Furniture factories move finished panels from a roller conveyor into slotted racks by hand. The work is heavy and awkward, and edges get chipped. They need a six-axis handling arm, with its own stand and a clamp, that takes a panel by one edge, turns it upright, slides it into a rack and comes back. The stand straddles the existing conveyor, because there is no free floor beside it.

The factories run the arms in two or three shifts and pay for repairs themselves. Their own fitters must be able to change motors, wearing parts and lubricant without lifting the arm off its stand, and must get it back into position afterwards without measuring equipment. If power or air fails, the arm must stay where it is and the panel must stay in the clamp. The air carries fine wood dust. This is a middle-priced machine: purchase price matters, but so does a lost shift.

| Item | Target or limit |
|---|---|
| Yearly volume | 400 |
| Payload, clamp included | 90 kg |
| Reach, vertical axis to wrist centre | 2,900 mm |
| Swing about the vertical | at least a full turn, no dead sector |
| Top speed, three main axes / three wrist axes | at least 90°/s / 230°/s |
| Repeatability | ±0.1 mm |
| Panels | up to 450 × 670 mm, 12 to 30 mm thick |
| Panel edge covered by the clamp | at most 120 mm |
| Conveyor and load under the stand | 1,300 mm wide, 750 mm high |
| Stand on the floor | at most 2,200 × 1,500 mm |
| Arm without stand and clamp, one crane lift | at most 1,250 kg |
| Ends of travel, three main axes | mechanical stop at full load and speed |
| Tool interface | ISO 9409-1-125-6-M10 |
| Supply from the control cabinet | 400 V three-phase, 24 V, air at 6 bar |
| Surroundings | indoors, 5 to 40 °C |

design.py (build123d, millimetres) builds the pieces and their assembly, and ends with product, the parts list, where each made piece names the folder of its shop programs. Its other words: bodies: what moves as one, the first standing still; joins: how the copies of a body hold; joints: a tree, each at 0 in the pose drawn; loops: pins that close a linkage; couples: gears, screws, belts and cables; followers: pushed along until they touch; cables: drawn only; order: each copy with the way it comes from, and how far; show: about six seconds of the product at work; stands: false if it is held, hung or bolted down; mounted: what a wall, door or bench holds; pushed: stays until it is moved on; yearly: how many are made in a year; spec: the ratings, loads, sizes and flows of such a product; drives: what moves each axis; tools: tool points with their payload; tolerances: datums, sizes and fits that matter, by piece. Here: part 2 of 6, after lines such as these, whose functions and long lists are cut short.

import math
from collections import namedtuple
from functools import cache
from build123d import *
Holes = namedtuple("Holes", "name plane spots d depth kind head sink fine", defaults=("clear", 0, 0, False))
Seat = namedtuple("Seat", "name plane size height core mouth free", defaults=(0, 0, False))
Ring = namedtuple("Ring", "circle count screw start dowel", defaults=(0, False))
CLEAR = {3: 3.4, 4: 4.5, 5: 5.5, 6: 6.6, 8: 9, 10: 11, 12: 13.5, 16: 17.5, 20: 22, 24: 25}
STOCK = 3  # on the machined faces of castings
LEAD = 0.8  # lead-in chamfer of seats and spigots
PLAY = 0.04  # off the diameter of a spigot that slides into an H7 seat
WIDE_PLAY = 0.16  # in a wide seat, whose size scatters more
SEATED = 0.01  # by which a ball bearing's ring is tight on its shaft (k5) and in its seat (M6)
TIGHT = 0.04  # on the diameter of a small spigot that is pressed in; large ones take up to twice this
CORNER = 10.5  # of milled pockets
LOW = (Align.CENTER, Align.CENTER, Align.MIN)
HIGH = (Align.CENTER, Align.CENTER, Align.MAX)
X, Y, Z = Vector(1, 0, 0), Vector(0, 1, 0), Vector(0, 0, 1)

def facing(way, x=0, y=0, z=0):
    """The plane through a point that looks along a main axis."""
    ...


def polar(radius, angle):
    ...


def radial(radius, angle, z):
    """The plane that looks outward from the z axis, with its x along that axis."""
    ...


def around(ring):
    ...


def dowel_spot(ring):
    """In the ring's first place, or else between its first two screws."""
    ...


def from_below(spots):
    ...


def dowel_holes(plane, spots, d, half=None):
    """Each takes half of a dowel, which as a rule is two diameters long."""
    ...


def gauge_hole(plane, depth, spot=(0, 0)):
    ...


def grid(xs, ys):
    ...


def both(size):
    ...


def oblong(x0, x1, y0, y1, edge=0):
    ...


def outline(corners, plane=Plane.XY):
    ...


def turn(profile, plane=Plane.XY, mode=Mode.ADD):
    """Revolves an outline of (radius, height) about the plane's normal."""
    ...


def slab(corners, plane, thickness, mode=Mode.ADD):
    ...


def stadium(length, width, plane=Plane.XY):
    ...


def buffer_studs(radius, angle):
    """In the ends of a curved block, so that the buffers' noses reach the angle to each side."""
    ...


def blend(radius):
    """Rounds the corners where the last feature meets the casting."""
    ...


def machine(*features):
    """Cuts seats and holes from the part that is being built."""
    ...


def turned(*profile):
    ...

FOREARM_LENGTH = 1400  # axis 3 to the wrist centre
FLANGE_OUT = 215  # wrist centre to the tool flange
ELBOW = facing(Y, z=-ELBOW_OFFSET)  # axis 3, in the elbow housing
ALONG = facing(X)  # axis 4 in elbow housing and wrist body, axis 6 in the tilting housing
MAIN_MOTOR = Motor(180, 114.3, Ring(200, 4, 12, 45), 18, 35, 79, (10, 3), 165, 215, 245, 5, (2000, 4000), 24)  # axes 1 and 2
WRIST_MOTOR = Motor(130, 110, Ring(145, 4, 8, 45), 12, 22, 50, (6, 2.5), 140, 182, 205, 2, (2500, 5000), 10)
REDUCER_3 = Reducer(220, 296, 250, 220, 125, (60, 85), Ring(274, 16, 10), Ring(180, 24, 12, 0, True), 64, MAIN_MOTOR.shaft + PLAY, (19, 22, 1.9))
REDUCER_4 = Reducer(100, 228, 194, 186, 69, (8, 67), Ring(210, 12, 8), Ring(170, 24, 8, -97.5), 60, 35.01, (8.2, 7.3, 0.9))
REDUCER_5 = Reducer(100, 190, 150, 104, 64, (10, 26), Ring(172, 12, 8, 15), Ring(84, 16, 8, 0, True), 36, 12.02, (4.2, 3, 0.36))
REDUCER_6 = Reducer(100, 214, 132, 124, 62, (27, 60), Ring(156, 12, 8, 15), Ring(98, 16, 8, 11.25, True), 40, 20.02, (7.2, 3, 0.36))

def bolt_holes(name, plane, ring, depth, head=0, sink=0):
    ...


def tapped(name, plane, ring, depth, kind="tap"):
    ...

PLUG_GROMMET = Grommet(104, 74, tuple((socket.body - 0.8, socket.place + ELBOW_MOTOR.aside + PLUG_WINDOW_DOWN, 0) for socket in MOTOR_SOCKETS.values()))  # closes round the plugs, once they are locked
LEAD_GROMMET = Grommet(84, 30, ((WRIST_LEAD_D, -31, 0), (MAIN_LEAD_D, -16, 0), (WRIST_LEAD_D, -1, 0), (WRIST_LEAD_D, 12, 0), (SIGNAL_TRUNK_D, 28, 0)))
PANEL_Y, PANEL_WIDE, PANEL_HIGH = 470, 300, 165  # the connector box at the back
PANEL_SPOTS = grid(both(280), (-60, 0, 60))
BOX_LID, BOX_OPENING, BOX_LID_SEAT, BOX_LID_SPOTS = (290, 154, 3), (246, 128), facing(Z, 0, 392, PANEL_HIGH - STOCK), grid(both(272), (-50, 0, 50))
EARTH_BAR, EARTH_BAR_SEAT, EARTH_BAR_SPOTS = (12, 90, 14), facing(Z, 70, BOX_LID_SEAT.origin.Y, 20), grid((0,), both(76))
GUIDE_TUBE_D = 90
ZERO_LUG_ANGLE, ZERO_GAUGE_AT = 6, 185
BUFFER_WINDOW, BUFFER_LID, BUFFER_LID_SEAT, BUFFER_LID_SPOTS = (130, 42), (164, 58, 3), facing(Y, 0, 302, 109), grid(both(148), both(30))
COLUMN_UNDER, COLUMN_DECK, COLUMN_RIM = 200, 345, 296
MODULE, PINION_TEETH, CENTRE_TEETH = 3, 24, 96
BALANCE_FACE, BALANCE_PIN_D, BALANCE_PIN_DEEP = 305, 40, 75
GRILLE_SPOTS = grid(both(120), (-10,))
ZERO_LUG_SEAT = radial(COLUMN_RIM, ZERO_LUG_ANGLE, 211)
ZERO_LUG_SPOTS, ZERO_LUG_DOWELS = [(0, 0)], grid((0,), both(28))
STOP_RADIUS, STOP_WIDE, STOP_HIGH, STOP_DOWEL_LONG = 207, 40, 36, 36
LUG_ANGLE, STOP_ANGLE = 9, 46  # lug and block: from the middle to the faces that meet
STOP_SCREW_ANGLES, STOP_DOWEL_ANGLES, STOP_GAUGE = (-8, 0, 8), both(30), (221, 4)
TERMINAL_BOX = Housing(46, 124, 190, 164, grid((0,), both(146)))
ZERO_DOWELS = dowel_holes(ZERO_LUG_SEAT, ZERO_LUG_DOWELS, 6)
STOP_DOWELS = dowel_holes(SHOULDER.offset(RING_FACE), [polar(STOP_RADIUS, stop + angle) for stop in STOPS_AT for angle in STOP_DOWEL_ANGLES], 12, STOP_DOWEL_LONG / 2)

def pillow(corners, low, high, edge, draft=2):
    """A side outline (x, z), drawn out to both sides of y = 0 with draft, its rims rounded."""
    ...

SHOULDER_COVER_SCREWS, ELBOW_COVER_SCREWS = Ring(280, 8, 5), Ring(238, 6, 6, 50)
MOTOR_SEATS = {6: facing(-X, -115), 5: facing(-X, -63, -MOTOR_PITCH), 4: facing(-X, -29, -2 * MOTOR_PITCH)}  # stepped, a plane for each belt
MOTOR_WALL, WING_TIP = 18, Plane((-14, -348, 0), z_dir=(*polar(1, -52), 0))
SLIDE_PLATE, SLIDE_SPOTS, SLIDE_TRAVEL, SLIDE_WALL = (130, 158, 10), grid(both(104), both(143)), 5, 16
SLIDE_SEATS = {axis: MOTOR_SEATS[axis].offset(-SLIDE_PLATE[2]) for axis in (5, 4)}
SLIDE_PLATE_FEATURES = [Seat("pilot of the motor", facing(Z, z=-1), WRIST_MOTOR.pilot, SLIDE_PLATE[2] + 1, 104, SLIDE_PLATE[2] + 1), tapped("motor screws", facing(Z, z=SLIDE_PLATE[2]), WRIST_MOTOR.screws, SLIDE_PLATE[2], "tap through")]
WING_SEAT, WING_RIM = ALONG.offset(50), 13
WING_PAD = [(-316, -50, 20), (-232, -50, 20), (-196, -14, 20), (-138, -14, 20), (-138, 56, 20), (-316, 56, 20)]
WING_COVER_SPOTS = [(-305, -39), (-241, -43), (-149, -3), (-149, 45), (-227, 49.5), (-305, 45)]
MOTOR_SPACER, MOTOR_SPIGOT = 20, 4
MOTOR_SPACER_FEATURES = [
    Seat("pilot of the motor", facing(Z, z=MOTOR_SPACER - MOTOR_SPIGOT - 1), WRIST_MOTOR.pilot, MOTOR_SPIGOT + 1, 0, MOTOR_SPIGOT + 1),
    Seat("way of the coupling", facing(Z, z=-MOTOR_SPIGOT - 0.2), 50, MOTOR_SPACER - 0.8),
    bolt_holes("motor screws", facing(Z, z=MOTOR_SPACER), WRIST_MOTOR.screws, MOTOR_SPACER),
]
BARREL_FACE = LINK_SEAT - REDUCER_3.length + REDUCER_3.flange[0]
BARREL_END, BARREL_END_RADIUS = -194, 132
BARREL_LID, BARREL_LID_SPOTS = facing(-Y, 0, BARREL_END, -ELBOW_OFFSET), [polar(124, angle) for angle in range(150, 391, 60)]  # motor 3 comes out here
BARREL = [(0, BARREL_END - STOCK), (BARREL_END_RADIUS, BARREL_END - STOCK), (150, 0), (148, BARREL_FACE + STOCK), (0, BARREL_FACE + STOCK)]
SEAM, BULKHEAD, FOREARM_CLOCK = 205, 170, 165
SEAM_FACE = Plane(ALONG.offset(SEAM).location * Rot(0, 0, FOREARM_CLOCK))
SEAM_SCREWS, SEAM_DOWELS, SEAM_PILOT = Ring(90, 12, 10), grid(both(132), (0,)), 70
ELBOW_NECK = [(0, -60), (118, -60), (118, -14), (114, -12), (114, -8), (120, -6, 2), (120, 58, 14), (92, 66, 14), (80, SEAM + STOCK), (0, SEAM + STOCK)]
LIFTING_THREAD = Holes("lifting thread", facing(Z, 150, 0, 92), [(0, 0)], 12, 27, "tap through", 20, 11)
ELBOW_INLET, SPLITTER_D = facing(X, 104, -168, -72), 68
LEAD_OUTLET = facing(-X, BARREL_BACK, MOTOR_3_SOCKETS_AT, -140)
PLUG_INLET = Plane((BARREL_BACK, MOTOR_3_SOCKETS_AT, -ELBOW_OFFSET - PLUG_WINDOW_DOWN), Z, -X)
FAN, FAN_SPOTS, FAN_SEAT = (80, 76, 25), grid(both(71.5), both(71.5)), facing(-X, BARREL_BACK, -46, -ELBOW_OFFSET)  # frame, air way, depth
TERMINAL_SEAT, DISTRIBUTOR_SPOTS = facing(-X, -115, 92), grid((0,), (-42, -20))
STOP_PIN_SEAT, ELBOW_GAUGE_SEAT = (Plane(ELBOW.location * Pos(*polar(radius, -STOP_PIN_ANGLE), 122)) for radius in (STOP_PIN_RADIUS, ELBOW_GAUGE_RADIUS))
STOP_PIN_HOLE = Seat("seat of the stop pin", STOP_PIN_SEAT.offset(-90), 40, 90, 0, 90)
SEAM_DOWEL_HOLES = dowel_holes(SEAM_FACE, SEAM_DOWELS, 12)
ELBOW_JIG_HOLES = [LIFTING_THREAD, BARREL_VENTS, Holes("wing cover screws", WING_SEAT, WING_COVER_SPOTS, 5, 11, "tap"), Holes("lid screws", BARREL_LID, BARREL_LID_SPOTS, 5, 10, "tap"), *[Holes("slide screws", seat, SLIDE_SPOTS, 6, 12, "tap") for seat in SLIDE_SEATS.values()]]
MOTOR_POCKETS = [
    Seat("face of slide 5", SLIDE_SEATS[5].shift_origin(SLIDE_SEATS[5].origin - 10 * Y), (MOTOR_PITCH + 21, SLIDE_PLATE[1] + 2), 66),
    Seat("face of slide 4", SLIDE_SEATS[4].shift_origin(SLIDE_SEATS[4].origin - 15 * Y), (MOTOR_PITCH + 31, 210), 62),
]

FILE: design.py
ELBOW_FEATURES = [
    Seat("barrel face", ELBOW.offset(BARREL_FACE), REDUCER_3.outside + 4, 40, 240),
    Seat("pilot of reducer 3", ELBOW.offset(BARREL_FACE - 22), REDUCER_3.body + WIDE_PLAY, 22, 242, 22),
    tapped("case screws of reducer 3", ELBOW.offset(BARREL_FACE), REDUCER_3.case_screws, 22),
    Seat("stop post", STOP_PIN_SEAT, 92, STOCK),
    STOP_PIN_HOLE,
    Seat("gauge post", ELBOW_GAUGE_SEAT, 32, STOCK),
    gauge_hole(ELBOW_GAUGE_SEAT, 10),
    Seat("fan seat", FAN_SEAT, (FAN[0] + 14, FAN[0] + 14), STOCK + 2),
    Holes("fan screws", FAN_SEAT, FAN_SPOTS, 4, 9, "tap"),
    Seat("lid face", BARREL_LID.shift_origin(BARREL_LID.origin - 20 * Z), (310, 250), 30),
    Seat("back face", MOTOR_SEATS[6].shift_origin(MOTOR_SEATS[6].origin + 25 * Z), (260, 230), STOCK),
    *MOTOR_POCKETS,
    Seat("pilot of motor 6", MOTOR_SEATS[6].offset(-MOTOR_WALL - 1), WRIST_MOTOR.pilot, MOTOR_WALL + 1, 102, MOTOR_WALL + 1),
    tapped("screws of motor 6", MOTOR_SEATS[6], WRIST_MOTOR.screws, MOTOR_WALL, "tap through"),
    Holes("terminal box screws", TERMINAL_SEAT, TERMINAL_BOX.spots, 6, 12, "tap"),
    Holes("distributor screws", TERMINAL_SEAT, DISTRIBUTOR_SPOTS, 6, 12, "tap"),
    Seat("seam face", SEAM_FACE, 166, STOCK, 62, free=True),
    Seat("pilot of the bearing carrier", ALONG.offset(BULKHEAD - 1), SEAM_PILOT, SEAM - BULKHEAD + 1, 62, SEAM - BULKHEAD + 1),
    bolt_holes("forearm screws", SEAM_FACE, SEAM_SCREWS, SEAM - BULKHEAD),
    SEAM_DOWEL_HOLES,
]
BULKHEAD_BACK = Seat("back of the bulkhead", facing(-X, BULKHEAD), 108, STOCK, 62)


def flatted(radius, flat, plane=Plane.XY):
    with BuildSketch(plane) as sketch:
        Circle(radius)
        with Locations((0, flat + radius)):
            Rectangle(2 * radius, 2 * radius, mode=Mode.SUBTRACT)
    return sketch.sketch


def round_back(wall):
    with BuildSketch(ALONG.offset(-118)) as back:
        with BuildLine():
            EllipticalCenterArc((0, 0), 121 - wall, 138 - wall, -90, arc_size=180)
            EllipticalCenterArc((0, 0), 240 - wall, 138 - wall, 90, arc_size=180)
        make_face()
    return back.sketch


def gear_case(wall=0):
    """The round back of the elbow and the wing that carries the belts; with a wall, the room in them."""
    with BuildPart() as case:
        extrude(round_back(wall), 90 - wall)
        fillet(case.faces().sort_by(Axis.X)[-1].edges(), 10)
        loft([outline(oblong(-170, front - wall, -half + wall, half - wall, edge - wall), facing(-Y, y=y)) for y, front, half, edge in ((-1, 52, 104, 46), (-348 + wall, 39, 80, 30))])
        split(bisect_by=WING_TIP.offset(-wall), keep=Keep.BOTTOM)
        fillet([edge for edge in case.edges() if edge.center().Y < -280], 16 - wall)
        if wall:
            backs = [MOTOR_SEATS[6].origin.X + MOTOR_WALL, *[seat.origin.X + SLIDE_WALL for seat in SLIDE_SEATS.values()]]
            steps = [(x, y) for x, span in zip(backs, ((150, -57), (-57, -192), (-192, -400))) for y in span]
        else:
            steps = [(-118, 150), (-118, -75, 120), (-78, -205, 200), (-14, -400)]
        slab([*steps, (-200, -400), (-200, 150)], facing(Z, z=-150), 300, Mode.SUBTRACT)
    return case.part


@cache
def elbow_skin():
    post = STOP_PIN_SEAT.origin
    with BuildPart() as skin:
        add(gear_case())
        turn(ELBOW_NECK, Plane((0, 0, 0), -Z, X))
        turn(BARREL, Plane(ELBOW.origin, -Z, Y))
        turn([(0, -20), (26, -20), (17, 0, 4), (0, 0)], LIFTING_THREAD.plane)
        blend(14)
        turn([(0, -90), (54, -90), (46, 0, 8), (0, 0)], ELBOW_INLET)
        add(pillow([(120, post.Z - 80, 14), (post.X + 18, post.Z - 26, 14), (post.X + 18, post.Z + 26, 14), (120, post.Z + 8, 14)], -20, 80, 8))
        turn([(0, -post.Y - 12), (42.5, -post.Y - 12, 10), (43, -post.Y), (40, STOCK), (0, STOCK)], STOP_PIN_SEAT)
        turn([(0, -50), (14.5, -50), (13, STOCK), (0, STOCK)], ELBOW_GAUGE_SEAT)
        extrude(stadium(LEAD_GROMMET.length + 16, LEAD_GROMMET.width + 16, LEAD_OUTLET), -50)
        extrude(stadium(PLUG_GROMMET.length + 20, PLUG_GROMMET.width + 20, PLUG_INLET), -50)
        slab(oblong(*both(FAN[0] + 8), *both(FAN[0] + 8), 8), FAN_SEAT.offset(-16), 16 + STOCK)
        with BuildPart(mode=Mode.SUBTRACT):  # recess in the wing's tip
            extrude(outline(oblong(8, 16, 18, 48, 3), facing(-Y, y=-315)), 30, taper=-3)
            split(bisect_by=WING_TIP.offset(-3))
        loft([outline([(-40, 70, 8), (-40, top, 14), (-112, top, 14), (-112, 70, 8)], facing(-Y, y=y)) for y, top in ((20, 132), (116, 128))])  # lifting lug
        blend(8)
        slab(WING_PAD, WING_SEAT.offset(-34), 34 + STOCK)
        with BuildPart(mode=Mode.SUBTRACT):  # groove behind the rim of the round back
            slab([(-103, 6), (-103, -75, 120), (-66, -195), (-62, -195), (-99, -75, 120), (-99, 6)], facing(Z, z=40), 110)
            extrude(round_back(2), 90, mode=Mode.SUBTRACT)
    return skin.part


@cache
def elbow_room():
    with BuildPart() as room:
        add(gear_case(11))
        turn([(0, -50), (102, -50), (102, 45, 14), (72, 56, 14), (66, BULKHEAD - STOCK, 10), (32, BULKHEAD - STOCK), (32, SEAM + 20), (0, SEAM + 20)], Plane((0, 0, 0), -Z, X))
        slab(oblong(0, 78, *both(180)), SLIDE_SEATS[5].offset(-SLIDE_WALL), SLIDE_WALL, Mode.SUBTRACT)
        turn([(0, -215), (130, -215), (141, 0), (141, BARREL_FACE - 32), (160, BARREL_FACE - 32), (160, 140), (0, 140)], Plane(ELBOW.origin, -Z, Y), Mode.SUBTRACT)
        for seat in MOTOR_SEATS.values():
            turn(oblong(0, 52, -30, 135 + seat.origin.X), seat)
        for pocket in MOTOR_POCKETS:
            slab(oblong(*both(pocket.size[0] - 2 * STOCK), *both(pocket.size[1] - 2 * STOCK), CORNER), pocket.plane.offset(STOCK), pocket.height)
        extrude(flatted(116, 93, BARREL_LID.offset(-20)), 52)
        turn([(0, BARREL_END + 16), (119, BARREL_END + 16, 2), (128, -40), (128, BARREL_FACE - 21), (122, BARREL_FACE - 18), (122, BARREL_FACE + 20), (0, BARREL_FACE + 20)], Plane(ELBOW.origin, -Z, Y))
        turn([(0, -90), (SPLITTER_D / 2, -90, 12), (SPLITTER_D / 2, 25), (0, 25)], ELBOW_INLET)
        extrude(stadium(*LEAD_GROMMET[:2], LEAD_OUTLET.offset(-62)), 87)
        extrude(stadium(*PLUG_GROMMET[:2], PLUG_INLET.offset(-62)), 87)
        turn(oblong(0, FAN[1] / 2, -35, 25), FAN_SEAT)
        with BuildSketch(WING_SEAT.offset(-30)):
            add(outline(WING_PAD))
            offset(amount=-WING_RIM)
        extrude(amount=50, dir=X)
        turn([(0, -155), (17, -155), (16, -20, 6), (0, -20)], STOP_PIN_SEAT)  # the pin is driven out through here
    return room.part


def make_elbow_housing():
    with BuildPart() as housing:
        add(elbow_skin())
        add(elbow_room(), mode=Mode.SUBTRACT)
        slab(WING_PAD, WING_SEAT, STOCK, Mode.SUBTRACT)
        machine(*ELBOW_FEATURES, BULKHEAD_BACK, *ELBOW_JIG_HOLES)
    return housing.part


def motor_flange(motor):
    with BuildSketch() as flange:
        Rectangle(motor.frame, motor.frame)
        Circle(0.63 * motor.frame, mode=Mode.INTERSECT)
    return flange.sketch


def make_motor_spacer():
    spigot = (WRIST_MOTOR.pilot - PLAY) / 2
    with BuildPart() as spacer:
        extrude(motor_flange(WRIST_MOTOR), MOTOR_SPACER)
        turn([(0, -MOTOR_SPIGOT), (spigot, -MOTOR_SPIGOT, -LEAD), (spigot, 0), (0, 0)])
        machine(*MOTOR_SPACER_FEATURES)
    return spacer.part


def slide_plate_blank():
    with BuildPart() as plate:
        with BuildSketch():
            RectangleRounded(*SLIDE_PLATE[:2], CORNER)
            Circle(SLIDE_PLATE_FEATURES[0].core / 2 + 1, mode=Mode.SUBTRACT)
        extrude(amount=SLIDE_PLATE[2])
    return plate.part


def slide_slots():
    with BuildSketch() as slots:
        with Locations(*SLIDE_SPOTS):
            SlotCenterToCenter(SLIDE_TRAVEL, CLEAR[6])
    return slots.sketch


def make_slide_plate():
    with BuildPart() as plate:
        add(slide_plate_blank())
        extrude(slide_slots(), SLIDE_PLATE[2], dir=Z, mode=Mode.SUBTRACT)
        machine(*SLIDE_PLATE_FEATURES)
    return plate.part


# ---------------------------------------------------------------- forearm: z along axis 4, from axis 3; the ports look along x

WRIST_FACE = 281  # from the wrist centre back to the output of reducer 4
REDUCER_4_BACK = FOREARM_LENGTH - WRIST_FACE - REDUCER_4.length
FOREARM_END = REDUCER_4_BACK + REDUCER_4.flange[0]
FOREARM_SKIN = [(0, SEAM - STOCK), (80, SEAM - STOCK), (74, 330, 900), (70, 863), (71.5, 865), (71.5, 928, 6), (83, 934, 5), (83, 952, 5), (77, 959, 6), (78, 1004, 16), (117, 1026, 14), (117, FOREARM_END + STOCK), (0, FOREARM_END + STOCK)]
FOREARM_ROOM = [(0, SEAM - 20), (30, SEAM - 20), (30, 243, 6), (56, 243, 12), (62, 290, 60), (58, 930, 60), (64, 1010, 20), (88, 1036, 8), (90, FOREARM_END + 20), (0, FOREARM_END + 20)]
PORTS = [(radial(70, 0, 535), 16, 26), (radial(68, 0, 582), 24, 36)]  # to look into the dry tube and drain it: seat, thread, spot face
WINDOW_SEAT, WINDOW_COVER, WINDOW_SPOTS = radial(69, 0, 678), (84, 30, 3), grid(both(68), (0,))
CLIP_SEAT = radial(73.2, 185, 450)
CASE_4_DOWEL = dowel_holes(facing(Z, z=FOREARM_END), [dowel_spot(REDUCER_4.case_screws)], REDUCER_4.case_screws.screw)
FOREARM_END_FEATURES = [
    Seat("flange face", facing(Z, z=FOREARM_END), 240, STOCK, 170, free=True),
    Seat("pilot of reducer 4", facing(Z, z=REDUCER_4_BACK - 1), REDUCER_4.body + WIDE_PLAY, 9, 174, 9),
    tapped("case screws of reducer 4", facing(Z, z=FOREARM_END), REDUCER_4.case_screws, 18),
    CASE_4_DOWEL,
    Seat("seam face", facing(-Z, z=SEAM), 166, STOCK, 58, free=True),
    Seat("pilot of the bearing carrier", facing(-Z, z=SEAM + 8), SEAM_PILOT, 8, 58, 8),
    tapped("forearm screws", facing(-Z, z=SEAM), SEAM_SCREWS, 26),
    dowel_holes(facing(-Z, z=SEAM), SEAM_DOWELS, SEAM_DOWEL_HOLES.d),
]
FOREARM_SIDE_FEATURES = [
    *[Seat("plug seat", seat, spot, 6) for seat, _, spot in PORTS],
    *[Holes("plug", seat, [(0, 0)], thread, 14, "tap through", fine=True) for seat, thread, _ in PORTS],
    Seat("window seat", WINDOW_SEAT, (WINDOW_COVER[0] + 4, 50), 4),
    Holes("window screws", WINDOW_SEAT, WINDOW_SPOTS, 5, 10, "tap through"),
]
FOREARM_CLIP_HOLE = Holes("clip stud", CLIP_SEAT, [(0, 0)], 8, 15, "tap through")


@cache
def forearm_skin():
    with BuildPart() as skin:
        turn(FOREARM_SKIN, Plane.XY.rotated((0, 0, 90)))
    return skin.part


@cache
def forearm_room():
    with BuildPart() as room:
        turn(FOREARM_ROOM, Plane.XY.rotated((0, 0, 90)))
        slab(oblong(-25, 25, -9, 9, 8), WINDOW_SEAT.offset(-20), 35)
    return room.part


def make_forearm():
    with BuildPart() as forearm:
        add(forearm_skin())
        add(forearm_room(), mode=Mode.SUBTRACT)
        machine(*FOREARM_END_FEATURES, *FOREARM_SIDE_FEATURES, FOREARM_CLIP_HOLE)
    return forearm.part


# ---------------------------------------------------------------- wrist body: about the wrist centre, x along axis 4, z along axis 5

WRIST_NECK = [(0, -WRIST_FACE - STOCK), (106, -WRIST_FACE - STOCK), (106, -256, 10), (73, -238, 10), (67.5, -196), (66, -194), (63, -165, 80), (43, -116, 60), (26, -94, 20), (12, -82, 8), (0, -82)]  # slim at its nose, for the full tilt
DRUM_RADIUS, DRUM_BACK, DRUM_FACE = 125, 72, 128
TILT_SEAT = 62  # both sides of the tilting housing
REDUCER_5_BACK = TILT_SEAT + REDUCER_5.length
DRUM_FLOOR = REDUCER_5_BACK - REDUCER_5.flange[1]
COVER_PILOT, COVER_SCREWS = 204, Ring(228, 12, 5, 15)
CROSS_SHAFTS = {6: 130, 5: 205}  # behind the wrist centre
BELT_CASE = (-64, -76, -137)  # inner side, floor, rim
BELT_CASE_RADII, BELT_CASE_WALL = (60, 51), 13
BELT_COVER_SPOTS = [(54, 0), (-CROSS_SHAFTS[5] - 44.5, 0), *[(x, side * (53.5 + x * 9 / CROSS_SHAFTS[5])) for x in (0, -68, -136, -204) for side in (-1, 1)]]
BELT_COVER_DOWELS = dowel_holes(facing(-Z, z=BELT_CASE[2]), [(38, 38), (-236.5, -31.5)], 6)
ROLL_GAUGE, TILT_GAUGE, FLANGE_GAUGE = 101, polar(52.5, 30), (0, -71)  # of axes 4, 5 and 6
CARTRIDGE_D, CARTRIDGE_SEAT, CARTRIDGE_SCREWS = 55, 76, Ring(63, 4, 4, 45)  # its flange bears this far from the bevel's apex
SUPPORT_BEARING = (70, 90, 10)  # 6814
SUPPORT_SEAT = Seat("seat of the support bearing", facing(-Z, z=BELT_CASE[1] + SUPPORT_BEARING[2]), SUPPORT_BEARING[1] - SEATED, SUPPORT_BEARING[2], 80)  # it lies between this seat's lip and the trunnion's collar
# The inner shaft ends in two 6000s, which lie against a spacer that is pressed into the nose's boss, and locate its bevel both ways
NOSE_BEARING, NOSE_CAP = (10, 26, 8), (26, 6.5)
NOSE_TIP, NOSE_BOSS, NOSE_SPACER_ENDS = WRIST_NECK[-1][1], -144, (-136, -107)
NOSE_SEAT = Seat("seat of the nose bearings", facing(-X, NOSE_TIP), NOSE_BEARING[1] - SEATED, NOSE_TIP - NOSE_BOSS, 25)
ROLLER_POSTS = {6: facing(-Z, -68, -22, BELT_CASE[1]), 5: facing(-Z, -82, 15.5, BELT_CASE[1])}
TILT_BUFFER = (20, 8)  # the bell meets one just past each end of axis 5
TILT_BUFFER_SEATS = [Seat("seat of the buffer", facing(side * Y, -179, side * 60), TILT_BUFFER[0] + 0.2, TILT_BUFFER[1]) for side in (-1, 1)]
WRIST_PORTS = [
    *[Holes("fill and drain of the bevels", Plane(ALONG.location * radial(69.5, angle, -215).location), [(0, 0)], 10, 17, "tap through", fine=True) for angle in (-30, 210)],
    Holes("drain of reducer 5", radial(DRUM_RADIUS - 0.5, 90, DRUM_FLOOR + 9), [(0, 0)], 10, 23, "tap through", fine=True),  # between two of the cover's screws
]
WRIST_FLANGE, WRIST_LEDGE = 22, 28  # the flange's thickness, and the room for the screws' heads before it
WRIST_SCREWS = Holes("output screws of reducer 4", ALONG.offset(WRIST_FLANGE - WRIST_FACE), [spot for spot in around(REDUCER_4.output_screws) if abs(spot[1]) < 55], CLEAR[8], WRIST_FLANGE)
WRIST_DOWEL = dowel_holes(facing(-X, -WRIST_FACE), from_below([dowel_spot(REDUCER_4.output_screws)]), REDUCER_4.output_screws.screw)
WRIST_JIG_HOLES = [
    WRIST_SCREWS,
    WRIST_DOWEL,
    *WRIST_PORTS,
    *[Holes("roller screw", post, [(0, 0)], 8, BELT_CASE[0] - BELT_CASE[1], "tap through") for post in ROLLER_POSTS.values()],
    gauge_hole(facing(-X, -WRIST_FACE, ROLL_GAUGE), WRIST_FLANGE + 1),
    Holes("way of the gauge pin", facing(-Z, *TILT_GAUGE, BELT_CASE[2]), [(0, 0)], 7, 55, "ream"),
    gauge_hole(facing(-Z, *TILT_GAUGE, BELT_CASE[2] + 55), 19),
    *[tapped(f"cartridge screws {axis}", facing(-Z, -back, 0, -CARTRIDGE_SEAT), CARTRIDGE_SCREWS, 10) for axis, back in CROSS_SHAFTS.items()],
]
WRIST_FEATURES = [
    Seat("flange face", facing(-X, -WRIST_FACE), 220, STOCK, 40, free=True),
    Seat("seat of the middle shaft's cartridge", facing(-X, -240), CARTRIDGE_D, WRIST_FACE - 240, 47, WRIST_FACE - 240),
    tapped("cartridge screws", facing(-X, -WRIST_FACE), CARTRIDGE_SCREWS, 10),
    Holes("way of the inner shaft", facing(-X, NOSE_BOSS), [(0, 0)], NOSE_SEAT.core, NOSE_SEAT.height),
    Seat("cover face", facing(Z, z=DRUM_FACE), 2 * DRUM_RADIUS + 6, STOCK, 190, free=True),
    Seat("room of reducer 5", facing(Z, z=DRUM_FLOOR), COVER_PILOT, DRUM_FACE - DRUM_FLOOR, 140, DRUM_FACE - DRUM_FLOOR),
    Seat("pilot of reducer 5", facing(Z, z=DRUM_BACK - 4), REDUCER_5.body, DRUM_FLOOR - DRUM_BACK + 4, 142, DRUM_FLOOR - DRUM_BACK + 4),
    tapped("case screws of reducer 5", facing(Z, z=DRUM_FLOOR), REDUCER_5.case_screws, 16),
    tapped("cover screws", facing(Z, z=DRUM_FACE), COVER_SCREWS, 12),
    Seat("belt case rim", facing(-Z, -98, 0, BELT_CASE[2]), (330, 130), STOCK, free=True),
    Holes("belt cover screws", facing(-Z, z=BELT_CASE[2]), BELT_COVER_SPOTS, 5, 10, "tap"),
    BELT_COVER_DOWELS,
    *TILT_BUFFER_SEATS,
    Seat("lead-in step of the support bearing", facing(-Z, z=BELT_CASE[1] + 1), SUPPORT_BEARING[1] + 0.5, 1, 80),
    *[Seat(f"seat of cross shaft {axis}", facing(-Z, -back, 0, -25), CARTRIDGE_D, CARTRIDGE_SEAT - 25, 47, CARTRIDGE_SEAT - 25) for axis, back in CROSS_SHAFTS.items()],
    Seat("relief for the bevel", facing(-Z, -CROSS_SHAFTS[6], 0, -15.5), 46, STOCK),
    *[Seat("screw ledge", facing(side * Y, WRIST_FLANGE - WRIST_FACE + WRIST_LEDGE / 2, side * y, z), (WRIST_LEDGE, wide), 107 - y) for side in (-1, 1) for y, z, wide in ((71, 0, 104), (60, -66, 64), (60, 66, 64))],
]


def belt_case_outline(inset, z):
    """Two arcs, about axis 5 and the rear cross shaft, and their tangents."""
    front, rear = (radius - inset for radius in BELT_CASE_RADII)
    apart = CROSS_SHAFTS[5]
    lean = 90 + math.degrees(math.asin((front - rear) / apart))
    (ax, ay), (bx, by) = polar(front, lean), polar(rear, lean)
    with BuildSketch(facing(Z, z=z)) as sketch:
        with BuildLine():
            ThreePointArc((ax, -ay), (front, 0), (ax, ay))
            Line((ax, ay), (bx - apart, by))
            ThreePointArc((bx - apart, by), (-rear - apart, 0), (bx - apart, -by))
            Line((bx - apart, -by), (ax, -ay))
        make_face()
    return sketch.sketch


@cache
def wrist_skin():
    inner, _, rim = BELT_CASE
    with BuildPart() as skin:
        extrude(belt_case_outline(0, rim - STOCK), inner - rim + STOCK, dir=Z)
        fillet(skin.edges().group_by(Axis.Z)[-1], 8)
        slab(oblong(-262, -92, -38, 38, 37), facing(Z, z=inner - 4), 62)  # keel round the cross shafts
        turn([(0, 0), (64, 0, 20), (62, 70, 200), (59, 106), (57.5, 108), (50, 215), (0, 215)], Plane(Pos(-256, 0, -2) * Rot(0, 66, 0)))  # the neck leans over to the drum
        turn([(0, -10), (113, -10), (113, 56, 30), (92, DRUM_BACK + 10), (0, DRUM_BACK + 10)], mode=Mode.SUBTRACT)
        split(bisect_by=facing(-Z, z=DRUM_FACE))
        turn(WRIST_NECK, ALONG)
        turn([(0, DRUM_BACK), (DRUM_RADIUS, DRUM_BACK, 23), (DRUM_RADIUS, DRUM_FACE + STOCK), (0, DRUM_FACE + STOCK)])
    return skin.part


@cache
def wrist_room():
    inner, floor, rim = BELT_CASE
    with BuildPart() as room:
        extrude(belt_case_outline(BELT_CASE_WALL + STOCK, rim - 20), floor - STOCK - rim + 20, dir=Z)
        turn([(0, -WRIST_FACE - 20), (24, -WRIST_FACE - 20), (24, -250), (56, -250, 10), (52, -168, 40), (32, -120, 6), (21, -112, 3), (19, NOSE_BOSS, 2), (0, NOSE_BOSS)], ALONG)
        slab([(-210, 20), (-210, 58, 8), (-134, 94, 8), (-116, 86, 8), (-126, 20)], facing(-Y, y=27), 54)
        for back in CROSS_SHAFTS.values():
            turn([(0, floor - 10), (24, floor - 10), (24, -31), (28.5, -26), (28.5, -18), (0, -18)], facing(Z, -back))
        turn(oblong(0, 42, floor - 10, inner + 10))
        turn([(0, DRUM_BACK - 10), (72, DRUM_BACK - 10), (72, DRUM_FLOOR + STOCK), (99, DRUM_FLOOR + STOCK, 3), (99, DRUM_FACE + 20), (0, DRUM_FACE + 20)])
    return room.part


def make_wrist_body():
    _, floor, rim = BELT_CASE
    with BuildPart() as body:
        add(wrist_skin())
        add(wrist_room(), mode=Mode.SUBTRACT)
        extrude(belt_case_outline(BELT_CASE_WALL, rim - STOCK), floor - rim + STOCK, dir=Z, mode=Mode.SUBTRACT)
        machine(*WRIST_FEATURES, SUPPORT_SEAT, NOSE_SEAT, *WRIST_JIG_HOLES)
    return body.part


# ---------------------------------------------------------------- tilting housing: x along axis 6, z along axis 5

TOOL_FLANGE_THICK = 18
REDUCER_6_BACK = FLANGE_OUT - TOOL_FLANGE_THICK - REDUCER_6.length
BELL_FACE = REDUCER_6_BACK + REDUCER_6.flange[0]
TILT_BELL = [(0, 0), (51, 0), (61, 85, 80), (76, 120, 100), (84, 134), (88, 135, 2), (93, 147, 20), (106, 159, 4), (106, BELL_FACE + STOCK), (0, BELL_FACE + STOCK)]
TILT_HUB = 58
TILT_SEAL, SLEEVE_SEAL = (12, 22, 7), (12, 16, 3)  # on the input shaft: they part reducer 5 from the bevels, and the bevels from the dry belt case
TILT_SEAL_SEAT = Seat("seat of the seal", facing(Z, z=TILT_SEAT - TILT_SEAL[2] - 1), TILT_SEAL[1], TILT_SEAL[2] + 1, 0, TILT_SEAL[2] + 1)
TILT_PORTS = [Holes("fill and drain of the bevels", radial(TILT_HUB - 0.5, angle, 0), [(0, 0)], 10, 23, "tap through", fine=True) for angle in (160, 200)]

TILT_DOWEL = dowel_holes(facing(Z, z=TILT_SEAT), [dowel_spot(REDUCER_5.output_screws)], REDUCER_5.output_screws.screw)
CASE_6_DOWEL = dowel_holes(ALONG.offset(BELL_FACE), [dowel_spot(REDUCER_6.case_screws)], REDUCER_6.case_screws.screw)
TILT_FEATURES = [
    Seat("bell face", ALONG.offset(BELL_FACE), 218, STOCK, 120, free=True),
    Seat("pilot of reducer 6", ALONG.offset(REDUCER_6_BACK - 2), REDUCER_6.body, BELL_FACE - REDUCER_6_BACK + 2, 120, BELL_FACE - REDUCER_6_BACK + 2),
    tapped("case screws of reducer 6", ALONG.offset(BELL_FACE), REDUCER_6.case_screws, 15),
    Seat("cartridge face", ALONG.offset(CARTRIDGE_SEAT), 78, STOCK, 46),
    Seat("seat of the pinion's cartridge", ALONG.offset(16), CARTRIDGE_D, CARTRIDGE_SEAT - 16, 47, CARTRIDGE_SEAT - 16),
    tapped("cartridge screws", ALONG.offset(CARTRIDGE_SEAT), CARTRIDGE_SCREWS, 10),
    Seat("trunnion face", facing(-Z, z=-TILT_SEAT), 2 * TILT_HUB + 4, STOCK, 46),
    Seat("seat of the trunnion", facing(-Z, z=-34), CARTRIDGE_D, TILT_SEAT - 34, 47, TILT_SEAT - 34),
    tapped("trunnion screws", facing(-Z, z=-TILT_SEAT), CARTRIDGE_SCREWS, 12),
    Seat("seat of reducer 5", facing(Z, z=TILT_SEAT), REDUCER_5.output, STOCK, 0, STOCK),
    tapped("output screws of reducer 5", facing(Z, z=TILT_SEAT), REDUCER_5.output_screws, 16),
    Holes("way of the input shaft", facing(Z, z=TILT_SEAT), [(0, 0)], 14, 28),
    TILT_SEAL_SEAT,
    TILT_DOWEL,
    CASE_6_DOWEL,
    gauge_hole(facing(-Z, *TILT_GAUGE, -TILT_SEAT), 9),
]


@cache
def tilt_skin():
    with BuildPart() as skin:
        turn(oblong(0, TILT_HUB, -TILT_SEAT - STOCK, TILT_SEAT + STOCK), Plane.XY.rotated((0, 0, 180)))
        turn(TILT_BELL, ALONG)
        fillet(skin.edges(Select.NEW), 4)
    return skin.part


@cache
def tilt_room():
    with BuildPart() as room:
        turn([(0, -TILT_SEAT - 20), (24, -TILT_SEAT - 20), (24, -38), (35, -38, 4), (35, 35, 6), (0, 35)], Plane.XY.rotated((0, 0, 180)))
        turn([(0, 0), (24, 0), (24, CARTRIDGE_SEAT + STOCK), (47, CARTRIDGE_SEAT + STOCK, 5), (63, 124, 20), (63, BELL_FACE + 20), (0, BELL_FACE + 20)], ALONG)
    return room.part


def make_tilting_housing():
    with BuildPart() as housing:
        add(tilt_skin())
        add(tilt_room(), mode=Mode.SUBTRACT)
        machine(*TILT_FEATURES, *TILT_PORTS)
    return housing.part


# ---------------------------------------------------------------- covers and fittings of the arm

COVER_RIM, COVER_CROWN = 7, 12
O_RING = (199.4, 3, -4.5)  # bore, cord, and the groove's middle on the cover's spigot
ROUND_COVER = [(0, 5), (95.5, 5, 2), (95.5, -9), ((COVER_PILOT - WIDE_PLAY) / 2, -9, -LEAD), ((COVER_PILOT - WIDE_PLAY) / 2, 0), (DRUM_RADIUS, 0), (DRUM_RADIUS, COVER_RIM, 3), (102, COVER_RIM), (98, COVER_CROWN, 3), (0, COVER_CROWN)]
O_RING_GROOVE = oblong(O_RING[0] / 2, COVER_PILOT / 2, O_RING[2] - 2, O_RING[2] + 2)
ROUND_COVER_HOLES = [bolt_holes("cover screws", facing(Z, z=COVER_RIM), COVER_SCREWS, COVER_RIM), Holes("grease plug", facing(Z, z=COVER_CROWN), [(0, 0)], 10, 7, "tap through", fine=True)]

# ISO 9409-1-125-6-M10
FLANGE_PILOT, FLANGE_SCREWS, FLANGE_DOWEL = 80, Ring(125, 6, 10), [(0, 62.5)]
TOOL_FLANGE = [(0, 0), (REDUCER_6.output / 2, 0), (REDUCER_6.output / 2, -1.5), (77, -1.5, -LEAD), (77, 7), (80, 7, -LEAD), (80, TOOL_FLANGE_THICK, -LEAD), (FLANGE_PILOT / 2, TOOL_FLANGE_THICK, -LEAD), (FLANGE_PILOT / 2, TOOL_FLANGE_THICK - 8), (0, TOOL_FLANGE_THICK - 8)]
TOOL_FLANGE_DOWEL = dowel_holes(facing(-Z), from_below([dowel_spot(REDUCER_6.output_screws)]), REDUCER_6.output_screws.screw)
TOOL_FLANGE_HOLES = [
    bolt_holes("output screws of reducer 6", facing(Z, z=TOOL_FLANGE_THICK), REDUCER_6.output_screws, TOOL_FLANGE_THICK, 14, 9),
    tapped("tool screws", facing(Z, z=TOOL_FLANGE_THICK), FLANGE_SCREWS, TOOL_FLANGE_THICK + 1.5, "tap through"),
    Holes("dowel hole", facing(Z, z=TOOL_FLANGE_THICK), FLANGE_DOWEL, 10, 11, "ream"),
    gauge_hole(facing(Z, z=TOOL_FLANGE_THICK), TOOL_FLANGE_THICK + 3, FLANGE_GAUGE),
    TOOL_FLANGE_DOWEL,
]

ELBOW_COVER_THICK = 10
ELBOW_COVER = [(0, 0), (130, 0), (130, ELBOW_COVER_THICK, 5), (0, ELBOW_COVER_THICK)]
VENT_AT, VENT_D, VENT_LONG, VENT_LEAN, VENT_RIBS = polar(86, -40), 88, 136, 40, 26
VENT_SPOTS, VENT_AIR = [polar(24, 50), polar(-24, 50)], [polar(-24, -40)]
VENT_TOP = Plane(Pos(0, 0, VENT_LONG) * Rot(-VENT_LEAN, 0, 0))
VENT_CAP_LONG = 110
VENT_CAP_HOLE = Holes("hole for the sleeve", facing(Z, z=14), [(0, 0)], 13.5, 14)
VENT_CAP_SCREW = Holes("cap screw", VENT_CAP_HOLE.plane.offset(1.5), [(0, 0)], CLEAR[10], 15.5)
BARREL_LID_HOLES = Holes("screws", facing(Z, z=4), BARREL_LID_SPOTS, CLEAR[5], 4)
WING_COVER_HOLES = Holes("screws", facing(Z, z=3), WING_COVER_SPOTS, CLEAR[5], 3)
ELBOW_COVER_HOLES = [
    bolt_holes("cover screws", facing(Z, z=ELBOW_COVER_THICK), ELBOW_COVER_SCREWS, ELBOW_COVER_THICK),
    Holes("vent stub screws", facing(Z, *VENT_AT, ELBOW_COVER_THICK), VENT_SPOTS, CLEAR[8], ELBOW_COVER_THICK),
    Holes("air way", facing(Z, *VENT_AT, ELBOW_COVER_THICK), VENT_AIR, 16, ELBOW_COVER_THICK),
]
VENT_STUB_HOLES = [
    Holes("screws", facing(-Z), from_below(VENT_SPOTS), 8, 18, "tap"),
    Holes("air way", facing(-Z), from_below(VENT_AIR), 16, VENT_LONG),
    Holes("cap screw", VENT_TOP, [(0, 0)], 10, 20, "tap"),
]
SHOULDER_COVER_HOLES = bolt_holes("cover screws", facing(Z, z=4), SHOULDER_COVER_SCREWS, 4)
WINDOW_COVER_HOLES = Holes("screws", facing(Z, z=WINDOW_COVER[2]), WINDOW_SPOTS, CLEAR[5], WINDOW_COVER[2])
GRILLE_HOLES = Holes("screws", facing(Z, z=2), GRILLE_SPOTS, CLEAR[5], 2)
ZERO_LUG = (44, 45, 16)  # wide, high, thick
ZERO_LUG_HOLES = [
    Holes("screw", facing(Z, z=ZERO_LUG[2]), ZERO_LUG_SPOTS, CLEAR[6], ZERO_LUG[2], "clear", 11, 7),
    gauge_hole(facing(Z, ZERO_GAUGE_AT - ZERO_LUG_SEAT.origin.Z, 0, ZERO_LUG[2]), ZERO_LUG[2] + 1),
    dowel_holes(facing(-Z), ZERO_LUG_DOWELS, ZERO_DOWELS.d),
]
BALANCE_EYE, CLIP_EYE = 50, 22
STOP_BLOCK_HOLES = [
    Holes("screws", facing(Z, z=STOP_HIGH), [polar(STOP_RADIUS, angle) for angle in STOP_SCREW_ANGLES], CLEAR[16], STOP_HIGH, "clear", 26, 16),
    gauge_hole(facing(Z, z=STOP_HIGH), 10, polar(*STOP_GAUGE)),
    Holes("dowel holes", facing(Z, z=STOP_HIGH), [polar(STOP_RADIUS, angle) for angle in STOP_DOWEL_ANGLES], STOP_DOWELS.d, STOP_HIGH + 1, "ream"),  # both dowels must bear, so the column is reamed through these
]
STOP_ENDS = buffer_studs(STOP_RADIUS, STOP_ANGLE)
STOP_PIN_D, STOP_SLEEVE = STOP_PIN_HOLE.size + 1.5 * TIGHT, (STOP_PIN_HOLE.size, 70, 60)
STOP_PIN = [(0, 1 - STOP_PIN_HOLE.height), (STOP_PIN_D / 2, 1 - STOP_PIN_HOLE.height, -1), (STOP_PIN_D / 2, STOP_SLEEVE[2]), (24, STOP_SLEEVE[2]), (24, STOP_SLEEVE[2] + 5, -1), (0, STOP_SLEEVE[2] + 5)]
# A screw through each balance pin draws it to the floor of its seat, so that it can't walk out
BALANCE_BORE = 45  # of the eyes' spherical bearings, GE45 to ISO 12240; the journal is f7
BALANCE_SHANK, BALANCE_JOURNAL, BALANCE_HEAD = BALANCE_PIN_D + 1.5 * TIGHT, BALANCE_BORE - PLAY, BALANCE_EYE + 11
BALANCE_PIN_PULLER = Holes("puller thread", facing(Z, z=BALANCE_HEAD), [(0, 0)], 20, 24, "tap")
BALANCE_PIN = [(CLEAR[16] / 2, -BALANCE_PIN_DEEP), (BALANCE_SHANK / 2, -BALANCE_PIN_DEEP, -1), (BALANCE_SHANK / 2, 0.5), (BALANCE_JOURNAL / 2, 0.5, -1), (BALANCE_JOURNAL / 2, BALANCE_EYE + 1), (31, BALANCE_EYE + 1), (31, BALANCE_HEAD, -1.5), (CLEAR[16] / 2, BALANCE_HEAD)]
BALANCE_WASHER = (17, 30, 3)  # ISO 7089
GUIDE_TUBE = [(40, 0), (GUIDE_TUBE_D / 2 + TIGHT, 0, -LEAD), (GUIDE_TUBE_D / 2 + TIGHT, 26), (45.5, 28), (45.5, 236), (GUIDE_TUBE_D / 2, 238), (GUIDE_TUBE_D / 2, 268, -1.5), (40, 268)]


def flat_lid(corners, holes):
    with BuildPart() as lid:
        slab(corners, Plane.XY, holes.depth)
        machine(holes)
    return lid.part


def make_round_cover():
    with BuildPart() as cover:
        turn(ROUND_COVER)
        turn(O_RING_GROOVE, mode=Mode.SUBTRACT)
        machine(*ROUND_COVER_HOLES)
    return cover.part


def make_tool_flange():
    with BuildPart() as flange:
        turn(TOOL_FLANGE)
        machine(*TOOL_FLANGE_HOLES)
    return flange.part


def make_elbow_cover():
    with BuildPart() as cover:
        turn(ELBOW_COVER)
        machine(*ELBOW_COVER_HOLES)
    return cover.part


def make_shoulder_cover():
    with BuildPart() as cover:
        Cylinder(147, SHOULDER_COVER_HOLES.depth, align=LOW)
        machine(SHOULDER_COVER_HOLES)
    return cover.part


def make_window_cover():
    with BuildPart() as cover:
        with BuildSketch():
            SlotOverall(*WINDOW_COVER[:2])
        extrude(amount=WINDOW_COVER[2])
        machine(WINDOW_COVER_HOLES)
    return cover.part


def make_vent_stub():
    with BuildPart() as stub:
        Cylinder(VENT_D / 2, VENT_LONG + VENT_D, align=LOW)
        split(bisect_by=VENT_TOP, keep=Keep.BOTTOM)
        machine(*VENT_STUB_HOLES)
    return stub.part


def make_vent_cap():
    with BuildPart() as cap:
        turn([(0, 0), (VENT_D / 2, 0), (58, 30, 30), (52, 90, 30), (30, VENT_CAP_LONG, 8), (0, VENT_CAP_LONG)])
        with BuildPart(mode=Mode.PRIVATE) as flute:
            slab([(41, -1), (54, 30, 30), (48, 88, 30), (26, VENT_CAP_LONG + 1), (62, VENT_CAP_LONG + 1), (62, -1)], facing(-Y, y=2), 4)
        with PolarLocations(0, VENT_RIBS):
            add(flute.part, mode=Mode.SUBTRACT)
        turn([(16, 0), (39, 0), (36, VENT_CAP_LONG - 14, 8), (19, VENT_CAP_LONG - 10, 4)], mode=Mode.SUBTRACT)
        turn([(0, 14), (9.5, 14), (11, VENT_CAP_LONG), (0, VENT_CAP_LONG)], mode=Mode.SUBTRACT)
        slab(oblong(-8, 8, 30, 60), Plane.XY, 4, Mode.SUBTRACT)  # air slot
        machine(VENT_CAP_HOLE)
    return cap.part


def make_cap_sleeve():  # the screw clamps through it, not through the rubber
    bore, r, top = VENT_CAP_SCREW.d / 2, VENT_CAP_HOLE.d / 2 + 0.25, VENT_CAP_SCREW.depth
    return turned((bore, 0), (r, 0), (r, VENT_CAP_HOLE.depth), (9.25, VENT_CAP_HOLE.depth), (9.25, top), (bore, top))


def make_barrel_lid():
    with BuildPart() as lid:
        extrude(flatted(BARREL_END_RADIUS, 103), BARREL_LID_HOLES.depth)
        machine(BARREL_LID_HOLES)
    return lid.part


def make_wing_cover():
    return flat_lid(WING_PAD, WING_COVER_HOLES)


def stop_block_blank():
    with BuildPart() as block:
        turn(oblong(*[STOP_RADIUS + side for side in both(STOP_WIDE)], 0, STOP_HIGH), Plane.XY.rotated((0, 0, 180)))
        for end in STOP_ENDS:
            split(bisect_by=end.plane, keep=Keep.BOTTOM)
    return block.part


def make_stop_block():
    with BuildPart() as block:
        add(stop_block_blank())
        machine(*STOP_BLOCK_HOLES, *STOP_ENDS)
    return block.part


def make_stop_pin():
    return turned(*STOP_PIN)


def make_sleeve(bore, outside, length):
    return turned(*oblong(bore / 2, outside / 2, 0, length, -0.2))


def make_grille():  # blind, since the gear chamber lies behind it
    with BuildPart() as grille:
        with BuildSketch():
            with Locations((0, GRILLE_SPOTS[0][1] + 4)):
                RectangleRounded(156, 54, 8)
                with GridLocations(1, 9, 1, 5):
                    SlotOverall(100, 4, mode=Mode.SUBTRACT)
        extrude(amount=GRILLE_HOLES.depth)
        machine(GRILLE_HOLES)
    return grille.part


def zero_lug_section(x):
    wide, _, thick = ZERO_LUG
    with BuildSketch(facing(X, x)) as section:
        add(outline([(-wide / 2, -2), (wide / 2, -2), (wide / 2, thick, 3), (-wide / 2, thick, 3)]))
        with Locations((0, -COLUMN_RIM)):
            Circle(COLUMN_RIM, mode=Mode.SUBTRACT)
    return section.sketch


def make_zero_lug():
    with BuildPart() as lug:
        extrude(zero_lug_section(10), -ZERO_LUG[1])
        machine(*ZERO_LUG_HOLES)
    return lug.part


def make_balance_pin():
    with BuildPart() as pin:
        turn(BALANCE_PIN)
        machine(BALANCE_PIN_PULLER)
    return pin.part


def make_guide_tube():
    return turned(*GUIDE_TUBE)


# ---------------------------------------------------------------- connector panel and resolver board

PANEL_THICK = 4
MOTOR_PLUG_AT, MOTOR_PLUG_HOLE, MOTOR_PLUG_SPOTS = (55, -42), (112, 35), grid(both(130), both(32))  # size 24 B bulkhead housing
DATA_PLUG_AT, EARTH_AT = (-76, -45), (-48, -45)
BOARD_AT, BOARD_SIZE, STANDOFF_LONG, CHANNEL_PITCH = (0, 21), (240, 84, 1.6), 12, 38
BOARD_SPOTS = grid([k * CHANNEL_PITCH for k in (-3, -1, 1, 3)], both(72))
BOARD_SOCKETS = [((k - 2.5) * CHANNEL_PITCH, -33) for k in range(6)]  # resolvers 1 to 6
BOARD_FEED = (95, 33)
PANEL_SCREWS = Holes("screws", facing(Z, z=PANEL_THICK), PANEL_SPOTS, CLEAR[6], PANEL_THICK)
PANEL_THREADS = [
    Holes("connector screws", facing(Z, *MOTOR_PLUG_AT, PANEL_THICK), MOTOR_PLUG_SPOTS, 4, PANEL_THICK, "tap through"),
    Holes("standoffs", facing(Z, *BOARD_AT, PANEL_THICK), BOARD_SPOTS, 3, PANEL_THICK, "tap through"),
    Holes("data connector screws", facing(Z, *DATA_PLUG_AT, PANEL_THICK), grid(both(24.6), both(24.6)), 3, PANEL_THICK, "tap through"),
    Holes("earth screw", facing(Z, *EARTH_AT, PANEL_THICK), [(0, 0)], 8, PANEL_THICK, "tap through"),
]
BOARD_HOLES = Holes("screws", facing(Z, z=BOARD_SIZE[2]), BOARD_SPOTS, 3.2, BOARD_SIZE[2])
MOTOR_PLUG_HOLES = Holes("screws", facing(Z, z=5), MOTOR_PLUG_SPOTS, CLEAR[4], 5)
DATA_PLUG_HOLES = Holes("screws", facing(Z, z=3), PANEL_THREADS[2].spots, CLEAR[3], 3)
BOX_LID_HOLES = Holes("screws", facing(Z, z=BOX_LID[2]), BOX_LID_SPOTS, CLEAR[5], BOX_LID[2])
BUFFER_LID_HOLES = Holes("screws", facing(Z, z=BUFFER_LID[2]), BUFFER_LID_SPOTS, CLEAR[5], BUFFER_LID[2])
EARTH_BAR_HOLES = Holes("screws", facing(Z, z=EARTH_BAR[2]), EARTH_BAR_SPOTS, CLEAR[6], EARTH_BAR[2])
EARTH_WAYS = [facing(-X, -EARTH_BAR[0] / 2, 8 * (k - 3.5), EARTH_BAR[2] / 2) for k in range(8)]  # six motors, the cabinet's earth and the panel's bond
EARTH_LUG_THICK, LUG_END, EARTH_WASHER = 1, 27, (8.4, 13, 0.8)


def panel_blank():
    with BuildPart() as panel:
        with BuildSketch():
            RectangleRounded(PANEL_WIDE, PANEL_HIGH - 5, 12)
            with Locations(MOTOR_PLUG_AT):
                RectangleRounded(*MOTOR_PLUG_HOLE, 3, mode=Mode.SUBTRACT)
            with Locations(DATA_PLUG_AT):
                Circle(11, mode=Mode.SUBTRACT)
        extrude(amount=PANEL_THICK)
        machine(PANEL_SCREWS)
    return panel.part


def make_connector_panel():
    with BuildPart() as panel:
        add(panel_blank())
        machine(*PANEL_THREADS)
    return panel.part


def make_resolver_board():
    with BuildPart() as board:
        Box(*BOARD_SIZE, align=LOW)
        machine(BOARD_HOLES)
    return board.part


def make_motor_connector():
    with BuildPart() as plug:
        slab(oblong(*both(140), *both(43), 5), Plane.XY, 5)
        slab(oblong(*both(120), *both(43), 5), Plane.XY, 29)
        slab(oblong(*both(110), *both(34), 3), facing(Z, z=12), 17, Mode.SUBTRACT)
        Box(104, 32, 16, align=HIGH)
        with Locations((0, 0, 12)), GridLocations(17, 1, 6, 1):
            Box(14, 28, 14, align=LOW)  # modules: power, brakes, tool, air
        machine(MOTOR_PLUG_HOLES)
    return plug.part


def make_data_connector():
    with BuildPart() as plug:
        slab(oblong(*both(32.5), *both(32.5), 3), Plane.XY, 3)
        turn([(0, -12), (10.5, -12), (10.5, 0), (11.5, 0), (11.5, 22, -1), (9, 22), (9, 10), (0, 10)])
        machine(DATA_PLUG_HOLES)
    return plug.part


def make_box_lid():
    return flat_lid(oblong(*both(BOX_LID[0]), *both(BOX_LID[1]), 8), BOX_LID_HOLES)


def make_buffer_lid():
    return flat_lid(oblong(*both(BUFFER_LID[0]), *both(BUFFER_LID[1]), 8), BUFFER_LID_HOLES)


def make_earth_bar():  # its terminal screws are drawn as one with it
    with BuildPart() as bar:
        Box(*EARTH_BAR, align=LOW)
        for terminal in EARTH_WAYS:
            turn(oblong(0, 2.5, -1, 0), terminal, Mode.SUBTRACT)
            turn(oblong(0, 3, 0, 3), facing(Z, 0, terminal.origin.Y, EARTH_BAR[2]))
        machine(EARTH_BAR_HOLES)
    return bar.part


def make_earth_lug():
    with BuildPart() as lug:
        turn(oblong(4.2, 7.5, 0, EARTH_LUG_THICK))
        slab(oblong(5, 15, *both(4.8)), Plane.XY, EARTH_LUG_THICK)
        turn(oblong(0, 2.8, 13, LUG_END), facing(X, z=3))
    return lug.part


def make_earth_nut():
    with BuildPart() as nut:
        with BuildSketch():
            RegularPolygon(6.5, 6, major_radius=False)
            Circle(4, mode=Mode.SUBTRACT)
        extrude(amount=6.8)
    return nut.part


def make_standoff():
    with BuildPart() as standoff:
        with BuildSketch():
            RegularPolygon(2.75, 6, major_radius=False)
        extrude(amount=STANDOFF_LONG)
        Cylinder(1.5, PANEL_THICK, align=HIGH)
        turn(oblong(0, 1.5, STANDOFF_LONG - 7, STANDOFF_LONG), mode=Mode.SUBTRACT)
    return standoff.part


# ---------------------------------------------------------------- gears, shafts and belts

# The spur pair of axis 1 runs at up to 14.5 m/s. It comes from the maker of reducer 1, case-hardened and with its flanks ground to ISO grade 5.
PRESSURE_ANGLE, BACKLASH = math.radians(20), 0.12
CENTRE_GEAR_SCREWS, CENTRE_GEAR_BORE, CENTRE_GEAR_WIDE, PINION_WIDE = Ring(142, 8, 8), 112, 30, 38
CENTRE_GEAR_TIP, PINION_TIP = MODULE * (CENTRE_TEETH + 2) / 2, MODULE * (PINION_TEETH + 2) / 2
CENTRE_GEAR = [(CENTRE_GEAR_BORE / 2, 0, -LEAD), (CENTRE_GEAR_TIP, 0), (CENTRE_GEAR_TIP, CENTRE_GEAR_WIDE), (CENTRE_GEAR_BORE / 2, CENTRE_GEAR_WIDE)]
CENTRE_GEAR_HOLES = bolt_holes("hub screws", facing(Z, z=CENTRE_GEAR_WIDE), CENTRE_GEAR_SCREWS, CENTRE_GEAR_WIDE)
PINION_BORE = MAIN_MOTOR.shaft - TIGHT
PINION = [(PINION_BORE / 2, 0, -LEAD), (PINION_TIP, 0), (PINION_TIP, PINION_WIDE), (PINION_BORE / 2, PINION_WIDE, -LEAD)]
BEVEL_MODULE, BEVEL_TEETH, BEVEL_FACE, BEVEL_BACK, BEVEL_SPIRAL = 2, 25, 11, 42, 20
ParallelKey = namedtuple("ParallelKey", "name long wide high sunk")
# DIN 6885; its flat form spares the hollow shafts' walls. Only the reducers' inputs slide on their keys, which bear 60 MPa at most; every other hub is pressed or clamped on.
KEYS = FLAT_KEY, LARGE_KEY, SMALL_KEY, INNER_KEY, INPUT_KEY, PINION_KEY = (
    ParallelKey("Flat key", 18, 6, 4, 1.9),
    ParallelKey("Large key", 22, 10, 6, 3),
    ParallelKey("Small key", 16, 4, 4, 2.5),
    ParallelKey("Inner key", 16, 3, 3, 1.8),
    ParallelKey("Input key", 36, 4, 4, 2.5),
    ParallelKey("Pinion key", 36, 6, 6, 3.5),
)
HUB_TIGHT = 0.02
KEY_TIGHT = 0.02  # P9 keyways
BEVEL_KEY, SHAFT_NOSE = 31, 20  # from a bevel's apex
BELT_PITCH, BELT_WIDE, PULLEY_TEETH, PULLEY_WIDE = 5, 15, 36, 20
PULLEY_RADIUS = BELT_PITCH * PULLEY_TEETH / (2 * math.pi)
WRIST_PULLEYS = {6: 97, 5: 120}  # middle of each belt, from axis 4
ARM_PULLEYS = {axis: MOTOR_SEATS[axis].origin.X + WRIST_MOTOR.reach - PULLEY_WIDE / 2 for axis in (4, 5)}  # from axis 3
CARTRIDGE_BEARING, COVER_BEARING, CARRIER_BEARING, STEADY_BEARING = (20, 42, 12), (12, 28, 8), (35, 62, 14), (35, 55, 10)  # 6004, 6001, 6007, 6907
SMALL_NEEDLES, LARGE_NEEDLES = (10, 14, 14), (20, 26, 16)  # HK1014 and HK2016, sealed and greased for life
CARTRIDGE_BORE, CARRIER_BORE, STEADY_BORE = (size[1] - SEATED for size in (CARTRIDGE_BEARING, CARRIER_BEARING, STEADY_BEARING))
CARTRIDGE_END = CARTRIDGE_SEAT + 6
CARTRIDGE_BEARINGS_AT = (BEVEL_BACK, CARTRIDGE_END - CARTRIDGE_BEARING[2])
CARTRIDGE_RIB = (BEVEL_BACK + CARTRIDGE_BEARING[2], CARTRIDGE_BEARINGS_AT[1])
# The bevels' grease is kept from the dry belts by a lip seal in each cartridge's rib, and by one between the middle shaft and the inner one.
CARTRIDGE_SEAL, MIDDLE_SEAL, INNER_SEAL = (25, 35, 7), (20, 35, 7), (10, 14, 3)
CARTRIDGE_SEAL_SEAT = facing(-Z, z=CARTRIDGE_RIB[1] - 2)
# The steel carrier centres the forearm and takes its screws' heads. Circlips hold the 6007 in it and on the outer shaft, which it locates both ways; the 6907 steadies it.
CARRIER_NOSE, CARRIER_BEARING_AT, CARRIER_FLANGE = 24, 31, BULKHEAD - 12
CARRIER_SHOULDER = CARRIER_BEARING_AT + CARRIER_BEARING[2]
CARRIER_END, STEADY_BEARING_AT = SEAM + 7, SEAM - 5
STEADY_SEAT = (STEADY_BEARING_AT - 2, CARRIER_END)
OUTER_SHAFT_RINGS = [(CARRIER_BEARING_AT, CARRIER_SHOULDER), (STEADY_BEARING_AT, STEADY_BEARING_AT + STEADY_BEARING[2])]
Circlip = namedtuple("Circlip", "d thick groove wide rim")
BORE_CIRCLIP, SHAFT_CIRCLIP = Circlip(62, 2, 65, 2.15, 54), Circlip(35, 1.5, 33, 1.6, 41)  # DIN 472, DIN 471
# The input shaft lies between the floor of its bearing's seat and a DIN 472 circlip in the bore of reducer 5
INPUT_CIRCLIP, INPUT_CIRCLIP_AT, INPUT_END_PLAY = Circlip(12, 1, 12.5, 1.1, 9.1), 2, 0.5
BORE_GROOVE = (CARRIER_BEARING_AT - BORE_CIRCLIP.wide, CARRIER_BEARING_AT)
SHAFT_GROOVES = [groove for low, high in OUTER_SHAFT_RINGS for groove in ((low - SHAFT_CIRCLIP.wide, low), (high, high + SHAFT_CIRCLIP.wide))]
BEARING_CARRIER = [(CARRIER_BORE / 2, CARRIER_NOSE, -0.5), (36, CARRIER_NOSE, -LEAD), (36, CARRIER_FLANGE), (53.5, CARRIER_FLANGE, -0.3), (53.5, BULKHEAD, -0.5), ((SEAM_PILOT - PLAY) / 2, BULKHEAD), ((SEAM_PILOT - PLAY) / 2, CARRIER_END, -LEAD), (STEADY_BORE / 2, CARRIER_END), (STEADY_BORE / 2, STEADY_SEAT[0]), (28, STEADY_SEAT[0] - 0.5), (28, CARRIER_SHOULDER), (CARRIER_BORE / 2, CARRIER_SHOULDER)]
BEARING_CARRIER_HOLES = bolt_holes("screws", facing(Z, z=BULKHEAD), SEAM_SCREWS, BULKHEAD - CARRIER_FLANGE)
COUPLING, COUPLING_D, SPIDER_BORE = (-110, -85, -69, -44), 40, 18  # size 19: the motor's hub and the shaft's, with the jaws between them; from axis 3
BELT_COVER_THICK = 12
# The rollers are set and the belts measured through a window, while the cover carries the input shaft.
ROLLER_WINDOW = Seat("window", facing(Z, -87, 0, -BELT_COVER_THICK - 0.5), (74, 76), BELT_COVER_THICK + 0.5)
ROLLER_LID, ROLLER_LID_SEAT = (102, 86, 2), facing(-Z, ROLLER_WINDOW.plane.origin.X, 0, -BELT_COVER_THICK)
ROLLER_LID_HOLES = Holes("screws", facing(Z, z=ROLLER_LID[2]), grid(both(88), both(36)), CLEAR[4], ROLLER_LID[2])
ROLLER_LID_THREADS = Holes("lid screws", ROLLER_LID_SEAT, ROLLER_LID_HOLES.spots, 4, BELT_COVER_THICK, "tap through")
# The dowel beside the bearing places the cover; the far one only keeps it from turning, in a slot that points at the first.
NEAR_DOWEL, FAR_DOWEL = from_below(BELT_COVER_DOWELS.spots)
